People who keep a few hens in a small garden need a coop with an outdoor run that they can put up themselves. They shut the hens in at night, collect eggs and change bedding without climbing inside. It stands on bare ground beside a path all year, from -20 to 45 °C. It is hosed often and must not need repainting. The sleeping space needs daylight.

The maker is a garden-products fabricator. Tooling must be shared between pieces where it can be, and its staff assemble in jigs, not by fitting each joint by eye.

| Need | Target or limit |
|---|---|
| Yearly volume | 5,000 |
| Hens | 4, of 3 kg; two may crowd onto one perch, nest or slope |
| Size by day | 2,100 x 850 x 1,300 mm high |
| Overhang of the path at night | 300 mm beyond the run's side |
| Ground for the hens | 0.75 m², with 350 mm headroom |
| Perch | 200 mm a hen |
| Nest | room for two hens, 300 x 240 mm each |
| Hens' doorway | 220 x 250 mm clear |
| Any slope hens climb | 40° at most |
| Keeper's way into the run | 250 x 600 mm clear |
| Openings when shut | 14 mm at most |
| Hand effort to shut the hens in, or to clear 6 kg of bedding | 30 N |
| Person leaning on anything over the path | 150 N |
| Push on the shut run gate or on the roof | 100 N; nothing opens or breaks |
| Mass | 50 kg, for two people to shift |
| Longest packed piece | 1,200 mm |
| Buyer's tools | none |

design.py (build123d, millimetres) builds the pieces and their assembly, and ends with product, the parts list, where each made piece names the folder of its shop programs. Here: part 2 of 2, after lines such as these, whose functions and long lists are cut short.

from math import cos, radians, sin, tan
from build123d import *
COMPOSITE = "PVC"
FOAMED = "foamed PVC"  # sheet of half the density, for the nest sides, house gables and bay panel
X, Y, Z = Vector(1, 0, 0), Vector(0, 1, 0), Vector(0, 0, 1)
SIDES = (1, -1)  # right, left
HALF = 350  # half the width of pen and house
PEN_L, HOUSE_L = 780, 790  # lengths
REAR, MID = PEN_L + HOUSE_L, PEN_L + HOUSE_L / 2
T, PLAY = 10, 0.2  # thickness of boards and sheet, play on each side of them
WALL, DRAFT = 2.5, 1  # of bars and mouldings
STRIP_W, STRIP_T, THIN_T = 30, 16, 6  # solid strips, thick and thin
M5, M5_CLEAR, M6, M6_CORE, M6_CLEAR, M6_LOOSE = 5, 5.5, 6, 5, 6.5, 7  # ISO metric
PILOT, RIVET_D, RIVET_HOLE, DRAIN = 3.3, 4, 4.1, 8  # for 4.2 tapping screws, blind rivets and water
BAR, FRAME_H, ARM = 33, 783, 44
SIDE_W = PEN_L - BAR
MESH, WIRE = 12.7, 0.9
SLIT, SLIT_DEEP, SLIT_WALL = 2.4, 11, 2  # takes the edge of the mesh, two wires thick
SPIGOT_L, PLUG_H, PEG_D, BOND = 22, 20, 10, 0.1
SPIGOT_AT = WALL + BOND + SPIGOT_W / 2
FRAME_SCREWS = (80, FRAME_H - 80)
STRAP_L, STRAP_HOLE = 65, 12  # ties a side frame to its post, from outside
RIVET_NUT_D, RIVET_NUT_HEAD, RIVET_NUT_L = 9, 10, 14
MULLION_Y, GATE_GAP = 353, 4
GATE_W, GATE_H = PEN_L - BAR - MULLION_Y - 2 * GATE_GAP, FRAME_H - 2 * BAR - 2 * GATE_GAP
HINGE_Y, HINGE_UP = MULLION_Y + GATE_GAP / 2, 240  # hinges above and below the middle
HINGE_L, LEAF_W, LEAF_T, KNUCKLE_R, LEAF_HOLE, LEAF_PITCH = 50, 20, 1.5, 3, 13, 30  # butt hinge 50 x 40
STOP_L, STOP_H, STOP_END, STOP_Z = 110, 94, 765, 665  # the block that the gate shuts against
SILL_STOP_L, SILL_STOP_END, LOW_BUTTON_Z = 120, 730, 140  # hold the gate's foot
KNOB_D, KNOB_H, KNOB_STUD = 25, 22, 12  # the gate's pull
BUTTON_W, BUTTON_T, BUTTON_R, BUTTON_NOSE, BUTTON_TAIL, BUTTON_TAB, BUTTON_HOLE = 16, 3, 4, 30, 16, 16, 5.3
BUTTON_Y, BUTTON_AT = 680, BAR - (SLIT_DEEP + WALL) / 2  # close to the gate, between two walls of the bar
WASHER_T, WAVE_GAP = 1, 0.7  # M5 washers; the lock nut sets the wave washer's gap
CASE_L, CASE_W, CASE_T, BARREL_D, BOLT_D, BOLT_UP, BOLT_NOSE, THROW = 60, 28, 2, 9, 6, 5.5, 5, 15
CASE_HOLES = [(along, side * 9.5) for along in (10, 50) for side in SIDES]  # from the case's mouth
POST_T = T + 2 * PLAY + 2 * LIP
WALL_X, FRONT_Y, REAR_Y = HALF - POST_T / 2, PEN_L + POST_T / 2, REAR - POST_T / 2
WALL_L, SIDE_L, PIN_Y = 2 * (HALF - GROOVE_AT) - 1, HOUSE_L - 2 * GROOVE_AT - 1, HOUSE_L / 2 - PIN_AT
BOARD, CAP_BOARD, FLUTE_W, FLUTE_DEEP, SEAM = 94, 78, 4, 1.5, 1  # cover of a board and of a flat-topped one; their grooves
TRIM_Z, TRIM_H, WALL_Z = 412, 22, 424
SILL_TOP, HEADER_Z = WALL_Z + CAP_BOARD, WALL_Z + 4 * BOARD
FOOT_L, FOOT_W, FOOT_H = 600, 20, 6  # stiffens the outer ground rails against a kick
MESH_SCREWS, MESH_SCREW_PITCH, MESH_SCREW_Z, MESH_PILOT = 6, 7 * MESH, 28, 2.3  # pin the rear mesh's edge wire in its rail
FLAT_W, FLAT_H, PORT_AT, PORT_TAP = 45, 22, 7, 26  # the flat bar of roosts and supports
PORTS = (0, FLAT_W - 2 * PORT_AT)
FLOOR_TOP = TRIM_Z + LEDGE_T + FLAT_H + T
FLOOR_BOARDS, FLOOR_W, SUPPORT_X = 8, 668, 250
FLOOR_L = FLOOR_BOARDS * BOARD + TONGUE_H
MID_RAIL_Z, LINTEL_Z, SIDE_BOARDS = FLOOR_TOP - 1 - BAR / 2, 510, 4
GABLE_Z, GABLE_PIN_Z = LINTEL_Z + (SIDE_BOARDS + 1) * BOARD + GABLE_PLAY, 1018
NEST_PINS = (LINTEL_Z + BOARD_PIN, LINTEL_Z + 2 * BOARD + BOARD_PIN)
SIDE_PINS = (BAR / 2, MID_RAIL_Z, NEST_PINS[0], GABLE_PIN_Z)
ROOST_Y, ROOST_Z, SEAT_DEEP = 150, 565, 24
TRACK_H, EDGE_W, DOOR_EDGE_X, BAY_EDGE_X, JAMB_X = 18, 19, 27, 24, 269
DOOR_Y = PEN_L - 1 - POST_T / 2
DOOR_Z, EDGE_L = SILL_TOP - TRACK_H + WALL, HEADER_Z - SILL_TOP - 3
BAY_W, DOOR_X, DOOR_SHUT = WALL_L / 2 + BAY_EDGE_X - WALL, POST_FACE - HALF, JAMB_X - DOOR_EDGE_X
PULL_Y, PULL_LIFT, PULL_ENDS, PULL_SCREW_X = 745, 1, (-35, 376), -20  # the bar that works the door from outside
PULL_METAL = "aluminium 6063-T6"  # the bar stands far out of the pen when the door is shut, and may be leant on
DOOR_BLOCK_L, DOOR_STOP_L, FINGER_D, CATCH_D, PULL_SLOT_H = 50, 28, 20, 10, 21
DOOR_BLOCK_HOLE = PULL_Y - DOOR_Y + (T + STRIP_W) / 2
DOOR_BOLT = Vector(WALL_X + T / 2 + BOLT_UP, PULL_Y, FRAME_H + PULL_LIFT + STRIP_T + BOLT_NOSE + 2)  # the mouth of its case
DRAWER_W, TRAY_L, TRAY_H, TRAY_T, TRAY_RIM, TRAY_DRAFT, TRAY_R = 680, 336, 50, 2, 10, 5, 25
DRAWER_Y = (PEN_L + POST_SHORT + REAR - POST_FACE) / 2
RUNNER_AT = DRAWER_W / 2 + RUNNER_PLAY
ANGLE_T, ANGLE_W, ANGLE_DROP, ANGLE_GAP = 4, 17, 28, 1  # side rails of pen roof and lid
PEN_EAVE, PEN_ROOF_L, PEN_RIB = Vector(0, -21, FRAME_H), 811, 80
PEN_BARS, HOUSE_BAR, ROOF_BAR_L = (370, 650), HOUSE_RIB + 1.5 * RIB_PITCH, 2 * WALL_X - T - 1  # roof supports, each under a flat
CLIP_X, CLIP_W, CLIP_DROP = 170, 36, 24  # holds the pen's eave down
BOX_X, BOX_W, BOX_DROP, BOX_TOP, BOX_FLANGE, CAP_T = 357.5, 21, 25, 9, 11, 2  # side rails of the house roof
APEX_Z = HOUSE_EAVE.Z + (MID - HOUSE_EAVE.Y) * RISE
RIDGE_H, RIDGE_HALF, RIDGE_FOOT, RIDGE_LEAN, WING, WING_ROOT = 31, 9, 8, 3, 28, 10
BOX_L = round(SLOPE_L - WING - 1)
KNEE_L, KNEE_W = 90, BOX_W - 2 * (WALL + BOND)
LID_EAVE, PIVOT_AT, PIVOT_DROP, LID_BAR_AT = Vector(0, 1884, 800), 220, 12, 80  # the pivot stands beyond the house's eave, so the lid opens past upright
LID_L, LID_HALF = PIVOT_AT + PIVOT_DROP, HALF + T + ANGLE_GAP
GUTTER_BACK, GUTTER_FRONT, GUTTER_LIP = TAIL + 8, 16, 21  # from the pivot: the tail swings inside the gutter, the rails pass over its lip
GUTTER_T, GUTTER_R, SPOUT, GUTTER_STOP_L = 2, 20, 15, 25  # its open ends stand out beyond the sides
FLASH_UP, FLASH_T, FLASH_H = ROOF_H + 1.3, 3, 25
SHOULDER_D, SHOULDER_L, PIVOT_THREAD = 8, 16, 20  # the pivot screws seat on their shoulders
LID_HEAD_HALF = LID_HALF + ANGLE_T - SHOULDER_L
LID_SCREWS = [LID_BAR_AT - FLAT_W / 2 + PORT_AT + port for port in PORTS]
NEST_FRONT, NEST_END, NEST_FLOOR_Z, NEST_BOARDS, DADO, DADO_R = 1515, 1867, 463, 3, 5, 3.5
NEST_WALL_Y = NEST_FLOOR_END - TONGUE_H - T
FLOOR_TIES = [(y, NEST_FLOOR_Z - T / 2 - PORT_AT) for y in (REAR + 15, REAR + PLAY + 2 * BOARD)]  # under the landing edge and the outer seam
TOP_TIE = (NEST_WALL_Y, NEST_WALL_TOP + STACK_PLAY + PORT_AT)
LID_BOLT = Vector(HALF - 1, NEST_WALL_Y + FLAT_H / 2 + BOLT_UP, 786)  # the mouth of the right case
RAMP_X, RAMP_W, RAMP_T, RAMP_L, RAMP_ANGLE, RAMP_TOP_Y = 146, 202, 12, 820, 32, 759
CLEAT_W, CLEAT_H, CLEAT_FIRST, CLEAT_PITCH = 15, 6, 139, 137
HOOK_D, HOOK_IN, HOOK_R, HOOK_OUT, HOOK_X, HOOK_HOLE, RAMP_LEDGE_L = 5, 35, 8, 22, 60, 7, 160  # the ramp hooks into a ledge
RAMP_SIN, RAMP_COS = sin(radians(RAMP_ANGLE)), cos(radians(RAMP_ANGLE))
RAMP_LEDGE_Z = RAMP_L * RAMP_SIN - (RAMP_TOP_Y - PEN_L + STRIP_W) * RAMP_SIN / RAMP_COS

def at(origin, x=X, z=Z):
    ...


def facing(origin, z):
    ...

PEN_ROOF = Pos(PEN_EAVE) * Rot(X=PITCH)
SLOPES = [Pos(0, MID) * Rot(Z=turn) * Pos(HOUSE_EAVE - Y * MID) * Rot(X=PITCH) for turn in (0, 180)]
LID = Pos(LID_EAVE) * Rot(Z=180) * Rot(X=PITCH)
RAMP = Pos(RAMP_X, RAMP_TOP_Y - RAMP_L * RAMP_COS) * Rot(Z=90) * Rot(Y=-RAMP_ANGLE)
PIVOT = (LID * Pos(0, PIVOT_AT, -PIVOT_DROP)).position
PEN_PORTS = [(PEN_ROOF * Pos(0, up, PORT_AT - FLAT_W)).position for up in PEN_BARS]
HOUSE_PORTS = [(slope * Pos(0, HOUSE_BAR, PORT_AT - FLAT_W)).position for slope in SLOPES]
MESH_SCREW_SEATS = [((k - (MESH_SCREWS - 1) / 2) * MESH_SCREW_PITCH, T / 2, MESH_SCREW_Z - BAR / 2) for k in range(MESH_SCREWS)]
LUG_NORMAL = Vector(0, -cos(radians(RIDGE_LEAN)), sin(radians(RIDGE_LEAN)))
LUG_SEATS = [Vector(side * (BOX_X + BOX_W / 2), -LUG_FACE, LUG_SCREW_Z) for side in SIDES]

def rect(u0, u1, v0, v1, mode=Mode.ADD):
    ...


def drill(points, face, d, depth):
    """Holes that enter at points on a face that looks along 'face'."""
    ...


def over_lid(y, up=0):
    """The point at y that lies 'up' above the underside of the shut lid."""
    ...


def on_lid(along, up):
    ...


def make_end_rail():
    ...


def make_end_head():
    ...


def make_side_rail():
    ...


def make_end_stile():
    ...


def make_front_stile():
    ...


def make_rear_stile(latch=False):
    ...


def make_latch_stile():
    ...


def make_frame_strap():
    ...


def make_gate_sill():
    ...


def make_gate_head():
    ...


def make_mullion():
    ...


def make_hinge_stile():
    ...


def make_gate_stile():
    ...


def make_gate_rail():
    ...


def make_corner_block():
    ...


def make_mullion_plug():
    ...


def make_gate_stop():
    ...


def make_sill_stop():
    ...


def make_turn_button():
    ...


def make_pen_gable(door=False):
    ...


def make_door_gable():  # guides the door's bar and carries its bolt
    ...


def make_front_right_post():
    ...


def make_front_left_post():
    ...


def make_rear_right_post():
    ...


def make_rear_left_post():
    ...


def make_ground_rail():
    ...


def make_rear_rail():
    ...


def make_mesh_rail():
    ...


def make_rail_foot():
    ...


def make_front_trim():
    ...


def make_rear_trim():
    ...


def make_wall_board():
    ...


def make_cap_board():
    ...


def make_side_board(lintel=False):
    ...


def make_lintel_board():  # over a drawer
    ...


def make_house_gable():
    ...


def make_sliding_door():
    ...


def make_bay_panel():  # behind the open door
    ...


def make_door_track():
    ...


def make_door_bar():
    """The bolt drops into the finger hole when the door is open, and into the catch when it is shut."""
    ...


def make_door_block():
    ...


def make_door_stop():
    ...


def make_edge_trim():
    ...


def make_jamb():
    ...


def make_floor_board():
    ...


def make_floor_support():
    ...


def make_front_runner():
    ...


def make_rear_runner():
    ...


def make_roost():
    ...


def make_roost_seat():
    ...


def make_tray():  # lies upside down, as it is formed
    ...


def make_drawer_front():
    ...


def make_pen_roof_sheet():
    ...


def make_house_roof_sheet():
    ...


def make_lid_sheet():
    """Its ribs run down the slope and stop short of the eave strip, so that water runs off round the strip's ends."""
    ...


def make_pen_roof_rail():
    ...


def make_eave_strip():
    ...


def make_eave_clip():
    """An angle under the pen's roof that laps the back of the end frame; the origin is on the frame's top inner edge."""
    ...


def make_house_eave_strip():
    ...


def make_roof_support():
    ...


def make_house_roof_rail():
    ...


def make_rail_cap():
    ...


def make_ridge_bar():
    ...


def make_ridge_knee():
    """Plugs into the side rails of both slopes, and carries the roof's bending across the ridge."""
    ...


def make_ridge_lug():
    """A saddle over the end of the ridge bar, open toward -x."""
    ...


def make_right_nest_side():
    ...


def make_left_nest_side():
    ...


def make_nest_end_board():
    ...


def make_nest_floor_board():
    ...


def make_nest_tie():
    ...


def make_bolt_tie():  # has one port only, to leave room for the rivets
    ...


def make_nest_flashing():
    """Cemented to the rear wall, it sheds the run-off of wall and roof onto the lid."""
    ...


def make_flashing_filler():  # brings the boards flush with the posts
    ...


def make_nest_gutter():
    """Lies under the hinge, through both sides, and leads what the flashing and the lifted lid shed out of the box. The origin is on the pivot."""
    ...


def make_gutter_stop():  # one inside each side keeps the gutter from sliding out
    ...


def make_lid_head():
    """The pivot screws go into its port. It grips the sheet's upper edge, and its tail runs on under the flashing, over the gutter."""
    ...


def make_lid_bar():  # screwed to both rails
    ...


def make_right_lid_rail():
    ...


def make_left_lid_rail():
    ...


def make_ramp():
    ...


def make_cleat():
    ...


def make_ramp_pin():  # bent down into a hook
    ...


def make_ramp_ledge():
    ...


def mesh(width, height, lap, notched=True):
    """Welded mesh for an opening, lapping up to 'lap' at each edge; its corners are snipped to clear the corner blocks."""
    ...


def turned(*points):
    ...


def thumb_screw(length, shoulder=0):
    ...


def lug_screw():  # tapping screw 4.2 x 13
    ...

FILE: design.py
def mesh_screw():  # tapping screw 2.9 x 9.5
    return turned((0, -9.5), (0.3, -9.5), (1.45, -7.2), (1.45, 0), (2.75, 0), (2.75, 1.4), (1.8, 2.4), (0, 2.4))


def lid_screw():  # ISO 7045 M6 x 25
    return turned((0, -25), (M6 / 2, -25), (M6 / 2, 0), (6, 0), (6, 2.1), (3.65, 4.6), (0, 4.6))


def button_screw(length):  # ISO 7045 M5
    return turned((0, -length), (M5 / 2, -length), (M5 / 2, 0), (4.75, 0), (4.75, 1.7), (2.85, 3.7), (0, 3.7))


def knob():
    r = KNOB_D / 2
    return turned((0, -KNOB_STUD), (M6 / 2, -KNOB_STUD), (M6 / 2, 0), (7, 0), (6, 10), (r, 15), (r, KNOB_H - 3), (r - 4, KNOB_H), (0, KNOB_H))


def blind_rivet(grip):  # as set
    r = RIVET_D / 2
    return turned((1, 1.2), (2.5, 1.2), (4, 0.4), (4, 0), (r, 0), (r, -grip), (r + 1, -grip), (r + 1, -grip - 1.5), (r, -grip - 2.5), (1, -grip - 2.5))


def nut(d=M6, flats=10, height=5.2):  # ISO 4032 M6, unless other sizes are given
    with BuildPart() as part:
        with BuildSketch():
            RegularPolygon(flats / 2, 6, major_radius=False)
            Circle(d / 2, mode=Mode.SUBTRACT)
        extrude(amount=height)
    return part.part


def lock_nut():  # ISO 7040 M5
    return nut(M5, 8, 4.7) + turned((M5 / 2, 4.7), (3.75, 4.7), (3.2, 6.2), (M5 / 2, 6.2))


def washer(thickness):
    return turned((2.65, 0), (5, 0), (5, thickness), (2.65, thickness))


def rivet_nut():  # as set, with its bulge behind the wall
    r, head = RIVET_NUT_D / 2, RIVET_NUT_HEAD / 2
    return turned((M6 / 2, 0), (head, 0), (r, r - head), (r, -WALL), (r + 1.5, -WALL), (r + 1.5, -WALL - 1.5), (r, -WALL - 1.5), (r, -RIVET_NUT_L), (M6 / 2, -RIVET_NUT_L))


def hinge_leaf(side):
    """Pin along z; the fixed leaf (-1) has the outer knuckles and the pin."""
    with BuildPart() as leaf:
        with BuildSketch():
            rect(0, side * LEAF_W, -KNUCKLE_R, LEAF_T - KNUCKLE_R)
            Circle(KNUCKLE_R)
        extrude(amount=HINGE_L / 2, both=True)
        with Locations(*([(0, 0, 0)] if side < 0 else [(0, 0, s * 20) for s in SIDES])):
            Box(9, 9, 20.2, mode=Mode.SUBTRACT)
        Cylinder(1.5 if side < 0 else 1.55, HINGE_L, mode=Mode.ADD if side < 0 else Mode.SUBTRACT)
        drill([(side * LEAF_HOLE, LEAF_T - KNUCKLE_R, s * LEAF_PITCH / 2) for s in SIDES], Y, RIVET_HOLE, LEAF_T)
    return leaf.part


def bolt_case():
    """The mouth is at the origin and looks along -x; the plate lies toward -z."""
    with BuildPart() as case:
        with BuildSketch(Plane.YZ):
            rect(-CASE_W / 2, CASE_W / 2, -BOLT_UP, CASE_T - BOLT_UP)
            Circle(BARREL_D / 2)
            Circle(BOLT_D / 2 + 0.1, mode=Mode.SUBTRACT)
        extrude(amount=CASE_L)
        with BuildSketch(), Locations((CASE_L / 2, 0)):
            Rectangle(THROW + 4, 4.2)
        extrude(amount=BARREL_D, mode=Mode.SUBTRACT)
        drill([(*hole, CASE_T - BOLT_UP) for hole in CASE_HOLES], Z, RIVET_HOLE, CASE_T)
    return case.part


def bolt_pin():
    r, tip = BOLT_D / 2, -BOLT_NOSE - THROW
    shank = turned((0, tip), (r - 1.5, tip), (r, tip + 1.5), (r, CASE_L - THROW), (0, CASE_L - THROW))
    return Rot(Y=90) * shank + Pos((CASE_L - THROW) / 2, 0) * turned((0, 0), (2, 0), (2, 8), (4, 9), (4, 13), (3, 14), (0, 14))


if __name__ == "__main__":
    # Frames: end, right, left, gate. Corners and bars run round each from the bottom.
    frames = [(at((-HALF, BAR, 0), X, -Y), 2 * HALF, FRAME_H), (at((HALF - BAR, BAR, 0), Y, X), SIDE_W, FRAME_H), (at((BAR - HALF, PEN_L, 0), -Y, -X), SIDE_W, FRAME_H),
              (at((BAR - HALF, PEN_L - BAR - GATE_GAP, BAR + GATE_GAP), -Y, -X), GATE_W, GATE_H)]
    corners = [[place * Pos(point) * Rot(Z=90 * k) for k, point in enumerate(((0, 0), (w, 0), (w, h), (0, h)))] for place, w, h in frames]
    end, right, left, gate = [[corner * Pos(size / 2, 0) for corner, size in zip(four, (w, h, w, h))] for four, (_, w, h) in zip(corners, frames)]
    panes = [place * Pos(w / 2, h / 2, BAR / 2) for place, w, h in frames]
    lap = SLIT_DEEP - 0.5
    plug_feet = [(Vector(BAR / 2 - HALF, MULLION_Y - SPIGOT_AT, z), Z * s) for z, s in ((BAR, 1), (FRAME_H - BAR, -1))]
    hinges = [Pos(-HALF - KNUCKLE_R, HINGE_Y, FRAME_H / 2 + s * HINGE_UP) * Rot(Z=90) for s in SIDES]
    buttons = [at((-HALF, BUTTON_Y, FRAME_H - BUTTON_AT), -Y, -X), *[at((s * (WALL_X + T / 2), MID, NEST_PINS[0]), Y * s, X * s) for s in SIDES],
               at((-HALF, PEN_L - BUTTON_AT, LOW_BUTTON_Z), Z, -X)]
    button_seats = [place * Pos(Z=WASHER_T) for place in buttons]
    button_heads = [seat * Pos(Z=BUTTON_T + WAVE_GAP) for seat in button_seats]
    knob_seat = gate[3] * Pos(-HINGE_UP, SPIGOT_AT, BAR)
    bolts = [*[at((s * LID_BOLT.X, LID_BOLT.Y, LID_BOLT.Z), -X * s, Y) for s in SIDES], at(DOOR_BOLT, Z, X)]

    case_holes = [bolt * Pos(*hole, CASE_T - BOLT_UP) for bolt in bolts for hole in CASE_HOLES]
    frame_ties = [(s, z) for s in SIDES for z in FRAME_SCREWS]
    clip_seats = [Vector(s * CLIP_X, BAR, FRAME_H - SPIGOT_AT) for s in SIDES]
    pull_z, flashing_z = FRAME_H + PULL_LIFT, over_lid(REAR, FLASH_UP)[1]
    front_wall, rear_wall = Pos(0, FRONT_Y), Pos(0, REAR_Y) * Rot(Z=180)
    side_walls = [Pos(s * WALL_X, MID) * Rot(Z=90 * s) for s in SIDES]
    door_middle = (SILL_TOP + HEADER_Z) / 2
    pins = [(s, MID + e * PIN_Y, z) for s in SIDES for z in SIDE_PINS for e in SIDES if (e, z) != (1, NEST_PINS[0])]
    nest_pins = [(s, MID + PIN_Y, z) for s in SIDES for z in NEST_PINS]

    def from_side(s, x, y, z):
        return facing((s * x, y, z), X * s)

    def roof_rail(slope, s, x, length):
        return slope * Pos(s * x, length / 2) * Rot(Z=90 * s)

    def under(slope, up):
        return slope * Pos(0, up, PORT_AT - FLAT_W) * Rot(X=90)

    def copies(piece, places):
        return [place * piece for place in places]

    assembly = Compound(children=[
        *copies(make_corner_block(), sum(corners, [])),  # Corner block
        end[0] * make_end_rail(),  # End rail-1
        end[2] * make_end_head(),  # End head-1
        *copies(make_end_stile(), end[1::2]),  # End stile
        *copies(make_side_rail(), right[0::2]),  # Side rail
        *copies(make_front_stile(), [right[3], left[1]]),  # Front stile
        right[1] * make_rear_stile(),  # Rear stile-1
        left[3] * make_latch_stile(),  # Latch stile-1
        left[0] * make_gate_sill(),  # Gate sill-1
        left[2] * make_gate_head(),  # Gate head-1
        at((BAR - HALF, MULLION_Y, FRAME_H / 2), -Z, -X) * make_mullion(),  # Mullion-1
        *copies(make_mullion_plug(), [at(foot + up * PLUG_H, X * up.Z, -up) for foot, up in plug_feet]),  # Mullion plug
        *copies(make_gate_rail(), gate[0::2]),  # Gate rail
        gate[1] * make_hinge_stile(),  # Hinge stile-1
        gate[3] * make_gate_stile(),  # Gate stile-1
        panes[0] * mesh(2 * HALF - 2 * BAR, FRAME_H - 2 * BAR, lap),  # End mesh-1
        panes[1] * mesh(SIDE_W - 2 * BAR, FRAME_H - 2 * BAR, lap),  # Right mesh-1
        at((BAR / 2 - HALF, (BAR + MULLION_Y) / 2, FRAME_H / 2), Y, X) * mesh(MULLION_Y - 3 * BAR, FRAME_H - 2 * BAR, lap),  # Left mesh-1
        panes[3] * mesh(GATE_W - 2 * BAR, GATE_H - 2 * BAR, lap),  # Gate mesh-1
        *copies(hinge_leaf(-1), hinges),  # Hinge frame leaf
        *copies(hinge_leaf(1), hinges),  # Hinge gate leaf
        *copies(blind_rivet(LEAF_T + WALL), [hinge * facing((leaf * LEAF_HOLE, LEAF_T - KNUCKLE_R, s * LEAF_PITCH / 2), Y) for leaf in SIDES for hinge in hinges for s in SIDES]),  # Hinge rivet
        at((BAR - HALF + T / 2, STOP_END - STOP_L / 2, STOP_Z), Y, X) * make_gate_stop(),  # Gate stop-1
        at((BAR - HALF + THIN_T / 2, SILL_STOP_END - SILL_STOP_L / 2, BAR + GATE_GAP / 2), Y, X) * make_sill_stop(),  # Sill stop-1
        *copies(make_turn_button(), button_seats),  # Turn button
        *copies(washer(WASHER_T), buttons),  # Nylon washer
        *copies(washer(0.5), [seat * Pos(Z=BUTTON_T) for seat in button_seats]),  # Wave washer
        *copies(button_screw(45), button_heads[::3]),  # Gate button screw
        *copies(button_screw(25), button_heads[1:3]),  # Drawer button screw
        *copies(washer(WASHER_T), [place * Pos(Z=-T - WASHER_T) for place in buttons[1:3]]),  # Washer
        *copies(lock_nut(), [place * Rot(X=180) * Pos(Z=grip) for place, grip in zip(buttons, (BAR, T + WASHER_T, T + WASHER_T, BAR))]),  # Lock nut
        *copies(rivet_nut(), [facing((s * (HALF - BAR / 2), BAR, z), -Y) for s, z in frame_ties] + [from_side(s, HALF, PEN_L - SPIGOT_AT, z) for s, z in frame_ties]
                + [knob_seat] + [facing(seat, Y) for seat in clip_seats]),  # Rivet nut
        knob_seat * knob(),  # Gate knob-1
        at((WALL_X - T / 2, 0, FRAME_H), Y, X) * make_door_gable(),  # Door gable-1
        at((-WALL_X - T / 2, 0, FRAME_H), Y, X) * make_pen_gable(),  # Pen gable-1
        *copies(bolt_case(), bolts),  # Bolt case
        *copies(bolt_pin(), bolts),  # Bolt pin
        *copies(blind_rivet(CASE_T + 2), case_holes[:8]),  # Lid bolt rivet
        *copies(blind_rivet(CASE_T + T), case_holes[8:]),  # Door bolt rivet
        PEN_ROOF * make_pen_roof_sheet(),  # Pen roof sheet-1
        *copies(make_pen_roof_rail(), [roof_rail(PEN_ROOF, s, HALF + ANGLE_GAP, PEN_ROOF_L) for s in SIDES]),  # Pen roof rail
        *copies(make_eave_strip(), [PEN_ROOF, PEN_ROOF * Pos(0, PEN_ROOF_L) * Rot(Z=180), LID]),  # Eave strip
        Pos(0, BAR, FRAME_H) * make_eave_clip(),  # Eave clip-1
        *copies(make_roof_support(), [under(PEN_ROOF, up) for up in PEN_BARS] + [under(slope, HOUSE_BAR) for slope in SLOPES]),  # Roof support
        at((HALF, PEN_L, 0), Z, -Y) * make_front_right_post(),  # Front right post-1
        at((-HALF, PEN_L, 0), Z, Y) * make_front_left_post(),  # Front left post-1
        at((HALF, REAR, 0), Z, X) * make_rear_right_post(),  # Rear right post-1
        at((-HALF, REAR, 0), Z, X) * make_rear_left_post(),  # Rear left post-1
        *copies(make_frame_strap(), [at((s * (HALF + THIN_T / 2), PEN_L - SPIGOT_AT - STRAP_HOLE + STRAP_L / 2, z), Y, X) for s, z in frame_ties]),  # Frame strap
        front_wall * Pos(Z=BAR / 2) * Rot(X=180) * make_ground_rail(),  # Ground rail-1
        rear_wall * Pos(Z=BAR / 2) * make_rear_rail(),  # Rear rail-1
        *copies(mesh_screw(), [rear_wall * Pos(Z=BAR / 2) * facing(seat, Y) for seat in MESH_SCREW_SEATS]),  # Mesh screw
        *copies(make_mesh_rail(), [wall * Pos(Z=z) * Rot(X=turn) for wall in side_walls for z, turn in ((BAR / 2, 0), (MID_RAIL_Z, 180))]),  # Mesh rail
        *copies(make_rail_foot(), [wall * Pos(0, (T + FOOT_W) / 2, FOOT_H / 2) for wall in (*side_walls, rear_wall)]),  # Rail foot
        *copies(mesh(SIDE_L, MID_RAIL_Z - 1.5 * BAR + 2 * lap, 0, False), [wall * Pos(Z=(MID_RAIL_Z + BAR / 2) / 2) * Rot(X=90) for wall in side_walls]),  # Under mesh
        rear_wall * Pos(Z=(BAR + TRIM_Z) / 2) * Rot(X=90) * mesh(WALL_L, TRIM_Z - BAR + 2 * lap, 0, False),  # Rear mesh-1
        front_wall * Pos(Z=TRIM_Z) * make_front_trim(),  # Front trim-1
        rear_wall * Pos(Z=TRIM_Z) * make_rear_trim(),  # Rear trim-1
        *copies(make_wall_board(), [wall * Pos(Z=HEADER_Z + k * BOARD) for wall in (front_wall, rear_wall) for k in range(2)]),  # Wall board
        *copies(make_cap_board(), [wall * Pos(Z=z) for z in (HEADER_Z + 2 * BOARD, WALL_Z) for wall in (front_wall, rear_wall)]),  # Cap board
        at((-WALL_L / 2, FRONT_Y + T / 2, SILL_TOP), X, -Y) * make_bay_panel(),  # Bay panel-1
        at((DOOR_X, DOOR_Y + T / 2, DOOR_Z), X, -Y) * make_sliding_door(),  # Sliding door-1
        Pos(PULL_SCREW_X, PULL_Y - DOOR_BLOCK_HOLE, pull_z - STRIP_T / 2) * make_door_block(),  # Door block-1
        Pos(sum(PULL_ENDS) / 2, PULL_Y, pull_z + STRIP_T / 2) * make_door_bar(),  # Door bar-1
        Pos(DOOR_X - DOOR_STOP_L / 2, PEN_L - STRIP_T / 2, pull_z) * Rot(X=90) * make_door_stop(),  # Door stop-1
        *copies(make_edge_trim(), [at((x, y, door_middle), Z, -X) for x, y in ((BAY_EDGE_X, FRONT_Y), (DOOR_EDGE_X, DOOR_Y))]),  # Edge trim
        at((JAMB_X, FRONT_Y, door_middle), -Z, X) * make_jamb(),  # Jamb-1
        *copies(make_door_track(), [Pos(0, DOOR_Y, SILL_TOP - TRACK_H), Pos(0, DOOR_Y, HEADER_Z + TRACK_H) * Rot(Y=180)]),  # Door track
        *copies(make_lintel_board(), [wall * Pos(Z=LINTEL_Z) for wall in side_walls]),  # Lintel board
        *copies(make_side_board(), [wall * Pos(Z=LINTEL_Z + (k + 1) * BOARD) for wall in side_walls for k in range(SIDE_BOARDS)]),  # Side board
        *copies(make_house_gable(), [wall * Pos(0, T / 2, GABLE_Z) * Rot(X=90) for wall in side_walls]),  # House gable
        *copies(make_floor_support(), [Pos(k * SUPPORT_X + FLAT_W / 2 - PORT_AT, MID, FLOOR_TOP - T - FLAT_H / 2) * Rot(Z=90) for k in (-1, 0, 1)]),  # Floor support
        *copies(make_floor_board(), [Pos(0, MID + FLOOR_L / 2 - k * BOARD, FLOOR_TOP - T / 2) * Rot(X=90) for k in range(FLOOR_BOARDS)]),  # Floor board
        Pos(0, DRAWER_Y - RUNNER_AT, FLOOR_TOP) * Rot(Z=180) * make_front_runner(),  # Front runner-1
        Pos(0, DRAWER_Y + RUNNER_AT, FLOOR_TOP) * make_rear_runner(),  # Rear runner-1
        *copies(make_roost_seat(), [at((s * (WALL_X - T / 2), MID + e * ROOST_Y, ROOST_Z), -Y * s, -X * s) for s in SIDES for e in SIDES]),  # Roost seat
        *copies(make_roost(), [Pos(0, MID + e * ROOST_Y - FLAT_W / 2 + PORT_AT, ROOST_Z + FLAT_H / 2) for e in SIDES]),  # Roost
        *copies(make_tray(), [Pos(s * (WALL_X - T / 2 - PLAY - TRAY_L / 2), DRAWER_Y, FLOOR_TOP + TRAY_H) * Rot(X=180) for s in SIDES]),  # Tray
        *copies(make_drawer_front(), [wall * Pos(s * (DRAWER_Y - MID), 0, FLOOR_TOP) for s, wall in zip(SIDES, side_walls)]),  # Drawer front
        *copies(make_house_roof_sheet(), SLOPES),  # House roof sheet
        *copies(make_house_roof_rail(), [roof_rail(slope, s, BOX_X, BOX_L) for slope in SLOPES for s in SIDES]),  # House roof rail
        *copies(make_rail_cap(), [slope * at((s * (BOX_X + BOX_W / 2), -CAP_T, 0), -X, Y) for slope in SLOPES for s in SIDES]),  # Rail cap
        *copies(make_house_eave_strip(), SLOPES),  # House eave strip
        Pos(0, MID, APEX_Z) * make_ridge_bar(),  # Ridge bar-1
        *copies(make_ridge_knee(), [at((s * (BOX_X + WALL + BOND), MID, APEX_Z), Y * s, X * s) for s in SIDES]),  # Ridge knee
        *copies(make_ridge_lug(), [at((s * (BOX_X + BOX_W / 2), MID, APEX_Z + RIDGE_FOOT), X * s) for s in SIDES]),  # Ridge lug
        *copies(lug_screw(), [Pos(0, MID, APEX_Z) * facing(point + LUG_NORMAL * (CAP_T + 0.1), LUG_NORMAL) for point in LUG_SEATS]),  # Lug screw
        at((HALF + T, REAR, NEST_FLOOR_Z), -Y, -X) * make_right_nest_side(),  # Right nest side-1
        at((-HALF - T, REAR, NEST_FLOOR_Z), Y, X) * make_left_nest_side(),  # Left nest side-1
        *copies(make_nest_floor_board(), [at((0, REAR + PLAY + k * BOARD, NEST_FLOOR_Z), -X, Y) for k in range(NEST_BOARDS)]),  # Nest floor board
        *copies(make_nest_end_board(), [at((0, NEST_WALL_Y, NEST_FLOOR_Z + T / 2 + k * BOARD), -X) for k in range(NEST_BOARDS)]),  # Nest end board
        *copies(make_nest_tie(), [Pos(0, *tie) * Rot(X=-90) for tie in FLOOR_TIES]),  # Nest tie
        Pos(0, *TOP_TIE) * Rot(X=90) * make_bolt_tie(),  # Bolt tie-1
        Pos(0, (REAR_Y + T / 2 + REAR) / 2, flashing_z + FLASH_H / 2) * make_flashing_filler(),  # Flashing filler-1
        Pos(0, REAR, flashing_z) * make_nest_flashing(),  # Nest flashing-1
        Pos(PIVOT) * make_nest_gutter(),  # Nest gutter-1
        *copies(make_gutter_stop(), [Pos(PIVOT) * Pos(s * (HALF - PLAY - GUTTER_STOP_L / 2), -GUTTER_BACK - THIN_T / 2) * Rot(X=90) for s in SIDES]),  # Gutter stop
        LID * make_lid_sheet(),  # Lid sheet-1
        LID * Pos(0, PIVOT_AT, -PIVOT_DROP) * make_lid_head(),  # Lid head-1
        LID * Pos(0, LID_SCREWS[0], -FLAT_H / 2) * make_lid_bar(),  # Lid bar-1
        roof_rail(LID, -1, LID_HALF, LID_L) * make_right_lid_rail(),  # Right lid rail-1
        roof_rail(LID, 1, LID_HALF, LID_L) * make_left_lid_rail(),  # Left lid rail-1
        *copies(lid_screw(), [from_side(s, LID_HALF + ANGLE_T, *on_lid(along, -FLAT_H / 2)) for s in SIDES for along in LID_SCREWS]),  # Lid screw
        Pos(RAMP_X, PEN_L - STRIP_W / 2, RAMP_LEDGE_Z - STRIP_T / 2) * make_ramp_ledge(),  # Ramp ledge-1
        RAMP * make_ramp(),  # Ramp-1

        *copies(make_cleat(), [RAMP * Pos(CLEAT_FIRST + k * CLEAT_PITCH, 0, RAMP_T + CLEAT_H / 2) * Rot(Z=90) for k in range(5)]),  # Cleat
        *copies(make_ramp_pin(), [RAMP * Pos(RAMP_L + RAMP_T / 2 * RAMP_SIN / RAMP_COS, s * HOOK_X, RAMP_T / 2) for s in SIDES]),  # Ramp pin
        *copies(thumb_screw(50), [facing((s * (HALF - BAR / 2), 0, z), -Y) for s, z in frame_ties]),  # Long thumb screw
        *copies(thumb_screw(35), [from_side(s, HALF + T, y, z) for s, y, z in nest_pins]),  # Nest thumb screw

        *copies(thumb_screw(30), [from_side(s, HALF + T, *tie) for s in SIDES for tie in (*FLOOR_TIES, TOP_TIE)]
                + [from_side(s, WALL_X + T / 2, port.Y, port.Z) for ports in (PEN_PORTS, HOUSE_PORTS) for s in SIDES for port in ports]
                + [Pos(PULL_SCREW_X, PULL_Y, pull_z + STRIP_T)]),  # Thumb screw
        *copies(thumb_screw(25), [from_side(s, HALF, y, z) for s, y, z in pins] + [from_side(s, HALF + THIN_T, PEN_L - SPIGOT_AT, z) for s, z in frame_ties]
                + [facing(seat + Y * WALL, Y) for seat in clip_seats]),  # Short thumb screw
        *copies(thumb_screw(SHOULDER_L + PIVOT_THREAD, SHOULDER_L), [from_side(s, LID_HALF + ANGLE_T, PIVOT.Y, PIVOT.Z) for s in SIDES]),  # Pivot screw
        *copies(nut(), [facing((s * (HALF - POST_T), y, z), -X * s) for s, y, z in pins + nest_pins]),  # Nut
    ])

    LIGHT, DARK, ROOF, BROWN = "#e2dad7 plastic", "#695d62 plastic", "#655a5e plastic", "#52454a plastic"

    def made(finish, material, names):
        return {name: {"folder": name.lower().replace(" ", "_"), "material": material, "finish": finish} for name in names.split(", ")}

    def bought_thumb_screw(length, plain=0):
        return {"bought": f"nylon knurled thumb screw M6x{length - plain}" + (f" with shoulder {SHOULDER_D}x{plain}" if plain else ""), "material": "PA6", "finish": LIGHT,
                "threads": [{"male": True, "d": M6, "pitch": 1, "from": [0, 0, -plain], "to": [0, 0, -length]}]}

    def tapped(*spans):
        return [{"male": False, "d": M6, "pitch": 1, "from": list(a), "to": list(b)} for a, b in spans]

    stainless = {"material": "stainless steel 304", "finish": "stainless steel"}
    pieces = {
        **made(LIGHT, COMPOSITE, "End rail, End head, End stile, Side rail, Front stile, Rear stile, Latch stile, Gate sill, Gate head, Mullion, Gate rail, Hinge stile, Gate stile, "
               "Gate stop, Sill stop, Frame strap, Pen roof rail, Eave clip, Front right post, Front left post, Rear right post, Rear left post, Ground rail, Rear rail, Mesh rail, Rail foot, "
               "Front trim, Rear trim, Edge trim, Jamb, Door track, House roof rail, Right lid rail, Left lid rail, Cleat"),
        **made(DARK, COMPOSITE, "Pen gable, Door gable, Eave strip, Roof support, Wall board, Cap board, Sliding door, Door block, Door stop, Lintel board, Side board, "
               "Floor support, Floor board, Front runner, Rear runner, Roost, Drawer front, House eave strip, Ridge bar, Nest floor board, "
               "Nest end board, Nest tie, Bolt tie, Nest flashing, Flashing filler, Nest gutter, Gutter stop, Lid head, Lid bar, Ramp ledge"),
        **made(BROWN, COMPOSITE, "Ramp"),
        **made(DARK, FOAMED, "Bay panel, House gable, Right nest side, Left nest side"),
        **made(DARK, "PVC", "Tray"),  # unfilled, so that it draws
        **made(LIGHT, "ASA", "Corner block, Mullion plug, Rail cap, Ridge knee"),
        **made(DARK, "ASA", "Roost seat, Ridge lug"),
        **made(ROOF, "PC", "Pen roof sheet, House roof sheet, Lid sheet"),  # smoked, and lets light through
        **made("anodised aluminium", PULL_METAL, "Door bar"),
        **made(stainless["finish"], stainless["material"], "Turn button, Ramp pin"),
        **{f"{name} mesh": {"bought": f"welded stainless wire mesh {MESH} x {WIRE}, sheared for the {name.lower()} panel", **stainless} for name in ("End", "Right", "Left", "Gate", "Under", "Rear")},
        **{f"Hinge {name} leaf": {"bought": "stainless butt hinge 50 x 40", **stainless} for name in ("frame", "gate")},
        **{f"Bolt {name}": {"bought": f"stainless barrel bolt {CASE_L} x {CASE_W}", **stainless} for name in ("case", "pin")},
        "Rivet nut": {"bought": "stainless countersunk blind rivet nut M6", "set": True, "threads": tapped(((0, 0, 0), (0, 0, -RIVET_NUT_L))), **stainless},
        "Long thumb screw": bought_thumb_screw(50), "Nest thumb screw": bought_thumb_screw(35), "Thumb screw": bought_thumb_screw(30), "Short thumb screw": bought_thumb_screw(25),
        "Pivot screw": bought_thumb_screw(SHOULDER_L + PIVOT_THREAD, SHOULDER_L),
        "Gate knob": {**bought_thumb_screw(KNOB_STUD), "bought": f"nylon mushroom knob {KNOB_D} with stud M6x{KNOB_STUD} and locking patch"},
        "Nylon washer": {"bought": "NYLON M5"},
        **{f"{name} rivet": {"bought": f"stainless blind rivet 4 x {length}", "set": True, **stainless} for name, length in (("Hinge", 8), ("Lid bolt", 8), ("Door bolt", 16))},
        **{name: {"bought": standard, **stainless} for name, standard in (
            ("Nut", "ISO4032 M6"), ("Gate button screw", "ISO7045 M5x45"), ("Drawer button screw", "ISO7045 M5x25"), ("Wave washer", "DIN137 M5"), ("Washer", "ISO7089 M5"),
            ("Lock nut", "ISO7040 M5"), ("Lug screw", "TAPPING 4.2x13"), ("Mesh screw", "TAPPING 2.9x9.5"), ("Lid screw", "ISO7045 M6x25"))},
    }
    for name, half, ports in (("Roof support", ROOF_BAR_L / 2, [0]), ("Nest tie", HALF, [0]), ("Bolt tie", HALF, [0]), ("Lid head", LID_HEAD_HALF, [0]), ("Lid bar", LID_HALF, PORTS)):
        pieces[name]["threads"] = tapped(*[((s * half, port, 0), (s * (half - PORT_TAP), port, 0)) for s in SIDES for port in ports])
    pieces["Door block"]["threads"] = tapped([(0, DOOR_BLOCK_HOLE, s * STRIP_T / 2) for s in SIDES])

    def named(piece, *numbers):
        return [f"{piece}-{n}" for n in numbers]

    def first(count, piece):
        return named(piece, *range(1, count + 1))

    def put(what, way=None, travel=60, **more):
        return {"put": what.split(", ") if isinstance(what, str) else what, **({"from": way, "travel": travel} if way else {}), **more}

    def one_by_one(what, way, travel):
        return [put([copy], way, travel) for copy in what]

    def built(name, steps, way=None, travel=60, **more):
        return [{"group": name, "steps": steps}, put(["@" + name], way, travel, **more)]

    def pairs(how, these, those):
        return [[a, b, how] for a in these for b in those]

    # Pen frames
    bars = [["End rail-1", "End stile-1", "End head-1", "End stile-2"], ["Side rail-1", "Rear stile-1", "Side rail-2", "Front stile-1"],
            ["Gate sill-1", "Front stile-2", "Gate head-1", "Latch stile-1"], ["Gate rail-1", "Hinge stile-1", "Gate rail-2", "Gate stile-1"]]
    blocks = [named("Corner block", *range(4 * f + 1, 4 * f + 5)) for f in range(4)]
    meshes = ["End mesh-1", "Right mesh-1", "Left mesh-1", "Gate mesh-1"]

    def frame_steps(f, along, plugs=False):
        bar, block = bars[f], blocks[f]
        bottom = [put([bar[0]]), put([block[0]], -along), put([block[1]], along)]
        top = [put([bar[2]]), put([block[2]], along), put([block[3]], -along)]
        if plugs:
            bottom += [put("Mullion plug-1", Z), put("Mullion-1", Z)]
            top += [put("Mullion plug-2", -Z)]
        return bottom + [put([bar[1], bar[3]], Z), put([meshes[f]], Z, 800), *built(f"top rail {f + 1}", top, Z)]

    def button_steps(n, screw, out, backing=()):
        return one_by_one([f"Nylon washer-{n}", f"Turn button-{n}", f"Wave washer-{n}", screw], out, 60) + one_by_one([*backing, f"Lock nut-{n}"], -out, 20)

    def bolt_steps(n, rivets, out):
        return [put([f"Bolt case-{n}", f"Bolt pin-{n}"], out), put(rivets, out)]

    knob_copies = ["Rivet nut-9", "Gate knob-1"]
    gate_copies = bars[3] + blocks[3] + ["Gate mesh-1"] + knob_copies + first(2, "Hinge gate leaf") + first(4, "Hinge rivet")
    left_steps = [*frame_steps(2, -Y, plugs=True), put(named("Rivet nut", 3, 4), -Y), put(named("Rivet nut", 7, 8), -X), put("Pen gable-1", Z),
                  put("Gate stop-1, Sill stop-1", X), *built("gate", frame_steps(3, -Y) + one_by_one(knob_copies, -X, 30), -X),
                  *[put([f"Hinge frame leaf-{n}", f"Hinge gate leaf-{n}"], -X) for n in (1, 2)], put(first(8, "Hinge rivet"), -X),
                  *button_steps(1, "Gate button screw-1", -X), *button_steps(4, "Gate button screw-2", -X)]
    right_steps = [*frame_steps(1, Y), put(named("Rivet nut", 1, 2), -Y), put(named("Rivet nut", 5, 6), X), put("Door gable-1", Z), *bolt_steps(3, first(4, "Door bolt rivet"), X)]
    end_steps = [*frame_steps(0, X), put(named("Rivet nut", 10, 11), Y)]
    # "glue" is solvent cement, but for elastic polyurethane adhesive on mesh and roof sheets and epoxy on the ramp's pins
    joins = [[blocks[f][k], bars[f][k - back], "glue"] for f in range(4) for k in range(4) for back in (0, 1)]
    nut_bars = 2 * ["Front stile-1"] + 2 * ["Front stile-2"] + 2 * ["Rear stile-1"] + 2 * ["Latch stile-1"] + ["Gate stile-1"] + 2 * ["End head-1"]
    joins += [[f"Rivet nut-{n + 1}", bar, "crimp"] for n, bar in enumerate(nut_bars)]
    joins += [[f"Hinge rivet-{n + 1}", ("Hinge stile-1", "Mullion-1")[n // 4], "stake"] for n in range(8)]  # drawn up by a mandrel
    joins += pairs("stake", first(8, "Lid bolt rivet"), ["Bolt tie-1"]) + pairs("stake", first(4, "Door bolt rivet"), ["Door gable-1"])
    joins += [["Mullion plug-1", "Gate sill-1", "glue"], ["Mullion plug-2", "Gate head-1", "glue"], ["Gate stop-1", "Latch stile-1", "glue"], ["Sill stop-1", "Gate sill-1", "glue"]]
    joins += [[pane, bar.replace("Latch stile", "Mullion"), "glue"] for pane, four in zip(meshes, bars) for bar in four]
    joins += pairs("glue", first(2, "Mullion plug"), ["Mullion-1"]) + [["Door gable-1", "Side rail-2", "glue"], ["Pen gable-1", "Gate head-1", "glue"]]

    # Front and rear walls
    front_posts, rear_posts = ["Front left post-1", "Front right post-1"], ["Rear left post-1", "Rear right post-1"]
    front_boards, rear_boards = ["Ground rail-1", "Cap board-3", *first(2, "Wall board"), "Cap board-1"], ["Rear rail-1", "Cap board-4", *named("Wall board", 3, 4), "Cap board-2"]
    front_steps = [put(front_posts[:1]), *one_by_one(front_boards + ["Bay panel-1"], X, 60), put("Edge trim-1", X), put("Front trim-1", -Z),
                   *built("jamb post", [put(front_posts[1:]), put("Jamb-1", -X)], X), put("Door track-1, Ramp ledge-1", -Y),
                   *built("sliding door", [put("Sliding door-1"), put("Edge trim-2", X), put("Door block-1", -Y)], Z), put("Door track-2", Z), put("Door stop-1", -Y),
                   put(named("Frame strap", 1, 2), X), put(named("Frame strap", 3, 4), -X)]
    rear_steps = [put(rear_posts[:1]), *one_by_one(rear_boards, X, 60), put("Rear trim-1", -Z), put("Rear mesh-1", X, 700), put(rear_posts[1:], X), put("Rail foot-3", -Y),
                  put(first(MESH_SCREWS, "Mesh screw"), -Y), *one_by_one(["Flashing filler-1", "Nest flashing-1"], Y, 60)]
    joins += pairs("glue", front_boards, front_posts) + pairs("glue", rear_boards, rear_posts) + pairs("glue", ["Rear mesh-1"], ["Rear rail-1", "Rear trim-1"])
    joins += pairs("glue", ["Bay panel-1"], ["Front left post-1", "Edge trim-1", "Cap board-3", "Wall board-1"]) + pairs("glue", ["Nest flashing-1"], ["Flashing filler-1", *rear_posts])
    joins += [[f"Frame strap-{n + 1}", front_posts[n < 2], "glue"] for n in range(4)]
    joins += [[a, b, "glue"] for a, b in (("Jamb-1", "Front right post-1"), ("Cap board-3", "Front trim-1"), ("Front trim-1", "Ramp ledge-1"), ("Rear rail-1", "Rail foot-3"),
              ("Cap board-4", "Rear trim-1"), ("Wall board-3", "Flashing filler-1"), ("Cap board-3", "Door track-1"), ("Wall board-1", "Door track-2"),
              ("Front left post-1", "Door stop-1"), ("Sliding door-1", "Edge trim-2"), ("Sliding door-1", "Door block-1"))]

    # Side walls, floor and drawers
    def pinned(s, *heights, nest=False):
        numbers = [n + 1 for n, (side, _, z) in enumerate(pins + nest_pins) if side == s and z in heights and (n >= len(pins)) == nest]
        screws = named("Nest thumb screw", *[n - len(pins) for n in numbers]) if nest else named("Short thumb screw", *numbers)
        return [put(screws, X * s), put(named("Nut", *numbers), -X * s, 20)]

    lower_steps, lintel_steps, upper_steps, drawer_steps = [], [], [], []
    for n, s in enumerate(SIDES):
        seats = named("Roost seat", 2 * n + 1, 2 * n + 2)
        screen = [f"Mesh rail-{2 * n + 1}", f"Under mesh-{n + 1}", f"Mesh rail-{2 * n + 2}"]
        joins += pairs("glue", screen[1:2], screen[0::2]) + [[screen[0], f"Rail foot-{n + 1}", "glue"]]
        lower_steps += [*built(f"side screen {n + 1}", one_by_one(screen, Z, 60) + [put(f"Rail foot-{n + 1}", -X * s)], Z, 1100), *pinned(s, *SIDE_PINS[:2])]
        lintel = [put([f"Lintel board-{n + 1}"]), put(seats, -X * s), *button_steps(n + 2, f"Drawer button screw-{n + 1}", X * s, [f"Washer-{n + 1}"])]
        lintel_steps += [*built(f"lintel {n + 1}", lintel, Z, 600), *pinned(s, NEST_PINS[0]), *pinned(s, NEST_PINS[0], nest=True)]
        boards = first(2 * SIDE_BOARDS, "Side board")[n * SIDE_BOARDS:][:SIDE_BOARDS]
        joins += [[low, high, "glue"] for low, high in zip(boards, boards[1:])]
        upper_steps += [*built(f"side panel {n + 1}", one_by_one(boards, Z, 60), Z, 500), put([f"House gable-{n + 1}"], Z, 500), *pinned(s, NEST_PINS[1], nest=True), *pinned(s, GABLE_PIN_Z)]
        drawer_steps += built(f"drawer {n + 1}", [put([f"Tray-{n + 1}"]), put([f"Drawer front-{n + 1}"], X * s)], X * s, 400)
        joins += pairs("glue", seats, [f"Lintel board-{n + 1}"]) + [[f"Tray-{n + 1}", f"Drawer front-{n + 1}", "glue"]]
        joins += pairs("rests", [f"Roost-{n + 1}"], named("Roost seat", n + 1, n + 3))
    floor_steps = [put("Floor board-1"), *one_by_one(first(FLOOR_BOARDS, "Floor board")[1:], -Y, 60), put(first(3, "Floor support"), -Z), put("Front runner-1, Rear runner-1", Z)]
    joins += [["Front runner-1", f"Floor board-{FLOOR_BOARDS}", "glue"], ["Rear runner-1", "Floor board-1", "glue"]]
    joins += pairs("glue", first(FLOOR_BOARDS, "Floor board"), first(3, "Floor support")) + pairs("rests", first(3, "Floor support"), ["Front trim-1", "Rear trim-1"])

    # Roofs, nest box and ramp
    def roof_steps(sheet, slope, strips, rails, supports=()):
        down, normal = [(slope * Pos(way)).position - slope.position for way in (-Y, Z)]
        joins.extend(pairs("glue", [sheet], [*strips, *rails, *supports]))
        return [put([sheet]), *[put([strip], down * s) for strip, s in zip(strips, SIDES)], *[put([rail], X * s) for rail, s in zip(rails, SIDES)],
                *([put(list(supports), -normal)] if supports else [])]

    pen_roof_steps = roof_steps("Pen roof sheet-1", PEN_ROOF, first(2, "Eave strip"), first(2, "Pen roof rail"), [*first(2, "Roof support"), "Eave clip-1"])
    joins += pairs("glue", first(2, "Eave strip"), first(2, "Pen roof rail"))
    lid_copies = ["Lid sheet-1", "Eave strip-3", "Lid head-1", "Right lid rail-1", "Left lid rail-1", "Lid bar-1", *first(4, "Lid screw"), *first(2, "Pivot screw")]
    lid_steps = roof_steps(lid_copies[0], LID, lid_copies[1:3], lid_copies[3:5], lid_copies[5:6]) + [put(named("Lid screw", 1, 2), X), put(named("Lid screw", 3, 4), -X)]
    house_roof_steps = [put("Ridge bar-1")]
    for n, slope in enumerate(SLOPES):
        rails, caps = named("House roof rail", 2 * n + 1, 2 * n + 2), named("Rail cap", 2 * n + 1, 2 * n + 2)
        down = (slope * Pos(-Y)).position - slope.position
        steps = roof_steps(f"House roof sheet-{n + 1}", slope, [f"House eave strip-{n + 1}"], rails[::SIDES[n]], [f"Roof support-{n + 3}"])
        steps += [put(caps, down)] + [put(first(2, "Ridge knee"), -down, KNEE_L)] * (n == 0)
        house_roof_steps += built(f"roof slope {n + 1}", steps, down, KNEE_L)
        joins += [[knee, rail, "glue"] for knee, rail in zip(first(2, "Ridge knee"), rails[::SIDES[n]])]
        joins += [[cap, rail, "glue"] for cap, rail in zip(caps, rails)] + [[f"House roof sheet-{n + 1}", "Ridge bar-1", "glue"]]
    house_roof_steps += [put(first(2, "Ridge lug"), Z), put(first(2, "Lug screw"), LUG_NORMAL)]
    roof_copies = ["Ridge bar-1", *named("Roof support", 3, 4), *first(4, "House roof rail"), *first(4, "Rail cap"),
                   *[copy for piece in ("House roof sheet", "House eave strip", "Ridge knee", "Ridge lug", "Lug screw") for copy in first(2, piece)]]
    lid_down, lid_up = [(LID * Pos(way)).position - LID.position for way in (-Y, Z)]
    bolt_tie = [put("Bolt tie-1"), *bolt_steps(1, first(4, "Lid bolt rivet"), Y), *bolt_steps(2, named("Lid bolt rivet", 5, 6, 7, 8), Y)]
    gutter = [put("Nest gutter-1"), put(first(2, "Gutter stop"), -Y)]
    joins += pairs("glue", first(2, "Gutter stop"), ["Nest gutter-1"])
    nest_steps = [put("Left nest side-1"), *one_by_one(first(3, "Nest floor board") + first(3, "Nest end board") + first(2, "Nest tie"), X, 60), *built("bolt tie", bolt_tie, X),
                  *built("gutter", gutter, X), put(named("Thumb screw", 4, 5, 6), -X), put("Right nest side-1", X), put(first(3, "Thumb screw"), X),
                  *built("lid", lid_steps, lid_up, aside={f"Bolt pin-{n + 1}": X * -s * THROW for n, s in enumerate(SIDES)}), put("Pivot screw-1", X), put("Pivot screw-2", -X)]
    ramp_steps = [put("Ramp-1"), put(first(5, "Cleat"), Z), put(first(2, "Ramp pin"), Y * RAMP_COS + Z * RAMP_SIN)]
    joins += pairs("glue", first(5, "Cleat") + first(2, "Ramp pin"), ["Ramp-1"]) + [["Ramp-1", "Ramp ledge-1", "rests"]]  # hooked in; its foot stands on the ground

    def joint(name, kind, point, axis, on="coop", **more):
        return {"name": name, "type": kind, "on": on, "moves": name, "at": point, "axis": axis, **more}

    GATE_SWING, LID_SWING, UNSCREWED = 180.9, 106, 31 * 360
    button_names, bolt_names = ["gate button", "right button", "left button", "low button"], ["right lock", "left lock", "door pin"]
    gate_buttons, locks = button_names[::3], bolt_names[:2]
    roof_screws = {f"roof screw {n + 1}": place for n, place in enumerate((s, port) for s in SIDES for port in HOUSE_PORTS)}
    product = {
        "name": "Raised outdoor hen coop with mesh pen and ramp",
        "yearly": 5000,
        "pieces": pieces,
        "bodies": {"coop": ["Front left post-1"], "gate": gate_copies, "lid": lid_copies, "roof": roof_copies,
                   "door": ["Sliding door-1", "Edge trim-2", "Door block-1", "Door bar-1", "Thumb screw-15"],
                   "right drawer": ["Tray-1", "Drawer front-1"], "left drawer": ["Tray-2", "Drawer front-2"],
                   **{name: [f"Turn button-{n + 1}"] for n, name in enumerate(button_names)},
                   **{name: [f"Bolt pin-{n + 1}"] for n, name in enumerate(bolt_names)},
                   **{name: [f"Thumb screw-{n + 11}"] for n, name in enumerate(roof_screws)}},
        "joins": joins,
        "joints": [
            joint("door", "slide", (0, DOOR_Y, DOOR_Z), X, range=[0, DOOR_SHUT], after={"door pin": THROW}, holds_by=["Bolt pin-3", "Door bar-1"]),
            *[joint(name, "slide", place.position, Plane(place).x_dir, range=[0, THROW], holds_by=[f"Bolt pin-{n + 1}", f"Bolt case-{n + 1}"])
              for n, (name, place) in enumerate(zip(bolt_names, bolts))],
            joint("gate", "hinge", hinges[0].position, Z, range=[0, GATE_SWING], after=dict.fromkeys(gate_buttons, 90)),
            *[joint(name, "hinge", place.position, X, holds_by=[f"Wave washer-{n + 1}", f"Turn button-{n + 1}"]) for n, (name, place) in enumerate(zip(button_names, buttons))],
            *[joint(f"{name} drawer", "slide", (s * WALL_X, DRAWER_Y, FLOOR_TOP), X * s, range=[0, TRAY_L + 20], comes_out=True, after={f"{name} button": 90})
              for name, s in zip(("right", "left"), SIDES)],
            joint("lid", "hinge", PIVOT, X, range=[0, LID_SWING], after=dict.fromkeys(locks, THROW)),  # open, it leans back on the house's eave
            joint("roof", "slide", (0, MID, APEX_Z), Z, range=[0, 100], comes_out=True, after=dict.fromkeys(roof_screws, UNSCREWED), holds_by="hand"),
            *[joint(name, "screw", port + X * s * WALL_X, X * s, on="roof", pitch=1, range=[0, UNSCREWED], comes_out=True) for name, (s, port) in roof_screws.items()],
        ],
        "stops": [{"joint": name, "at": value, "between": [a, b]} for name, value, a, b in (
            ("door", DOOR_SHUT, "Edge trim-2", "Jamb-1"), ("door", 0, "Sliding door-1", "Door stop-1"),
            *[(name, value, f"Bolt pin-{n + 1}", f"Bolt case-{n + 1}") for n, name in enumerate(bolt_names) for value in (0, THROW)],
            ("gate", 0, "Gate stile-1", "Gate stop-1"), ("gate", GATE_SWING, "Corner block-13", "End stile-2"),
            ("lid", 0, "Lid sheet-1", "Right nest side-1"), ("lid", LID_SWING, "Right lid rail-1", "Rail cap-4"), ("roof", 0, "House roof sheet-1", "House gable-1"),
            ("right drawer", 0, "Drawer front-1", "Mesh rail-2"), ("left drawer", 0, "Drawer front-2", "Mesh rail-4"))],

        "order": [  # the maker cements, rivets and bolts the groups; the buyer joins them, and the nest box, with thumb screws
            *built("front wall", front_steps), *built("rear wall", rear_steps, Y), *lower_steps, *built("floor", floor_steps, Z, 700),
            *drawer_steps, *built("nest box", nest_steps, lid_down, 100), *lintel_steps, *upper_steps, put(first(2, "Roost"), Z, 600),
            *built("right frame", right_steps, -Y), *built("left frame", left_steps, -Y), put(named("Short thumb screw", 15, 16), X), put(named("Short thumb screw", 17, 18), -X),
            put("Door bar-1", X, 450, aside={"Bolt pin-3": Z * THROW}), put("Thumb screw-15", Z),
            *built("ramp", ramp_steps, path=[Z * 25, Y * -900]), *built("end frame", end_steps, -Y), put(first(4, "Long thumb screw"), -Y),
            *built("pen roof", pen_roof_steps, Z), put(named("Thumb screw", 7, 8), X), put(named("Thumb screw", 9, 10), -X),
            *[put([f"Short thumb screw-{n + 19}"], path=[Y * 60, Vector(RAMP_X - seat.X, 0, -100), Y * 800, Z * 600]) for n, seat in enumerate(clip_seats)],
            *built("house roof", house_roof_steps, Z, 100), put(named("Thumb screw", 11, 12), X), put(named("Thumb screw", 13, 14), -X),
        ],
        "show": [
            {"move": {**dict.fromkeys([*gate_buttons, "right button"], 90), **dict.fromkeys(bolt_names, THROW)}, "seconds": 0.8},
            {"move": {"gate": 100, "right drawer": 220, "lid": LID_SWING}, "seconds": 1.6},
            {"move": {"door": DOOR_SHUT}, "seconds": 1.4},
            {"move": {"gate": 0, "right drawer": 0, "lid": 0}, "seconds": 1.4},
            {"move": dict.fromkeys([*gate_buttons, "right button", *bolt_names], 0), "seconds": 0.8},
        ],
        # hens of 3 kg; on the floor they stand in the trays
        "carries": [{"on": on, "newtons": 30 * hens} for on, hens in (
            (["Roost-1"], 2), (["Roost-2"], 2), (first(3, "Nest floor board"), 2), (["Ramp-1"], 2), (named("Floor board", 4, 5), 4))],
        "spec": {"size": [1900, 759, 1181], "use": "outdoor", "celsius": [-20, 45],
                 "work": [{"drive": "door", "by": "hand", "out": "door", "travel": 225}]},
    }
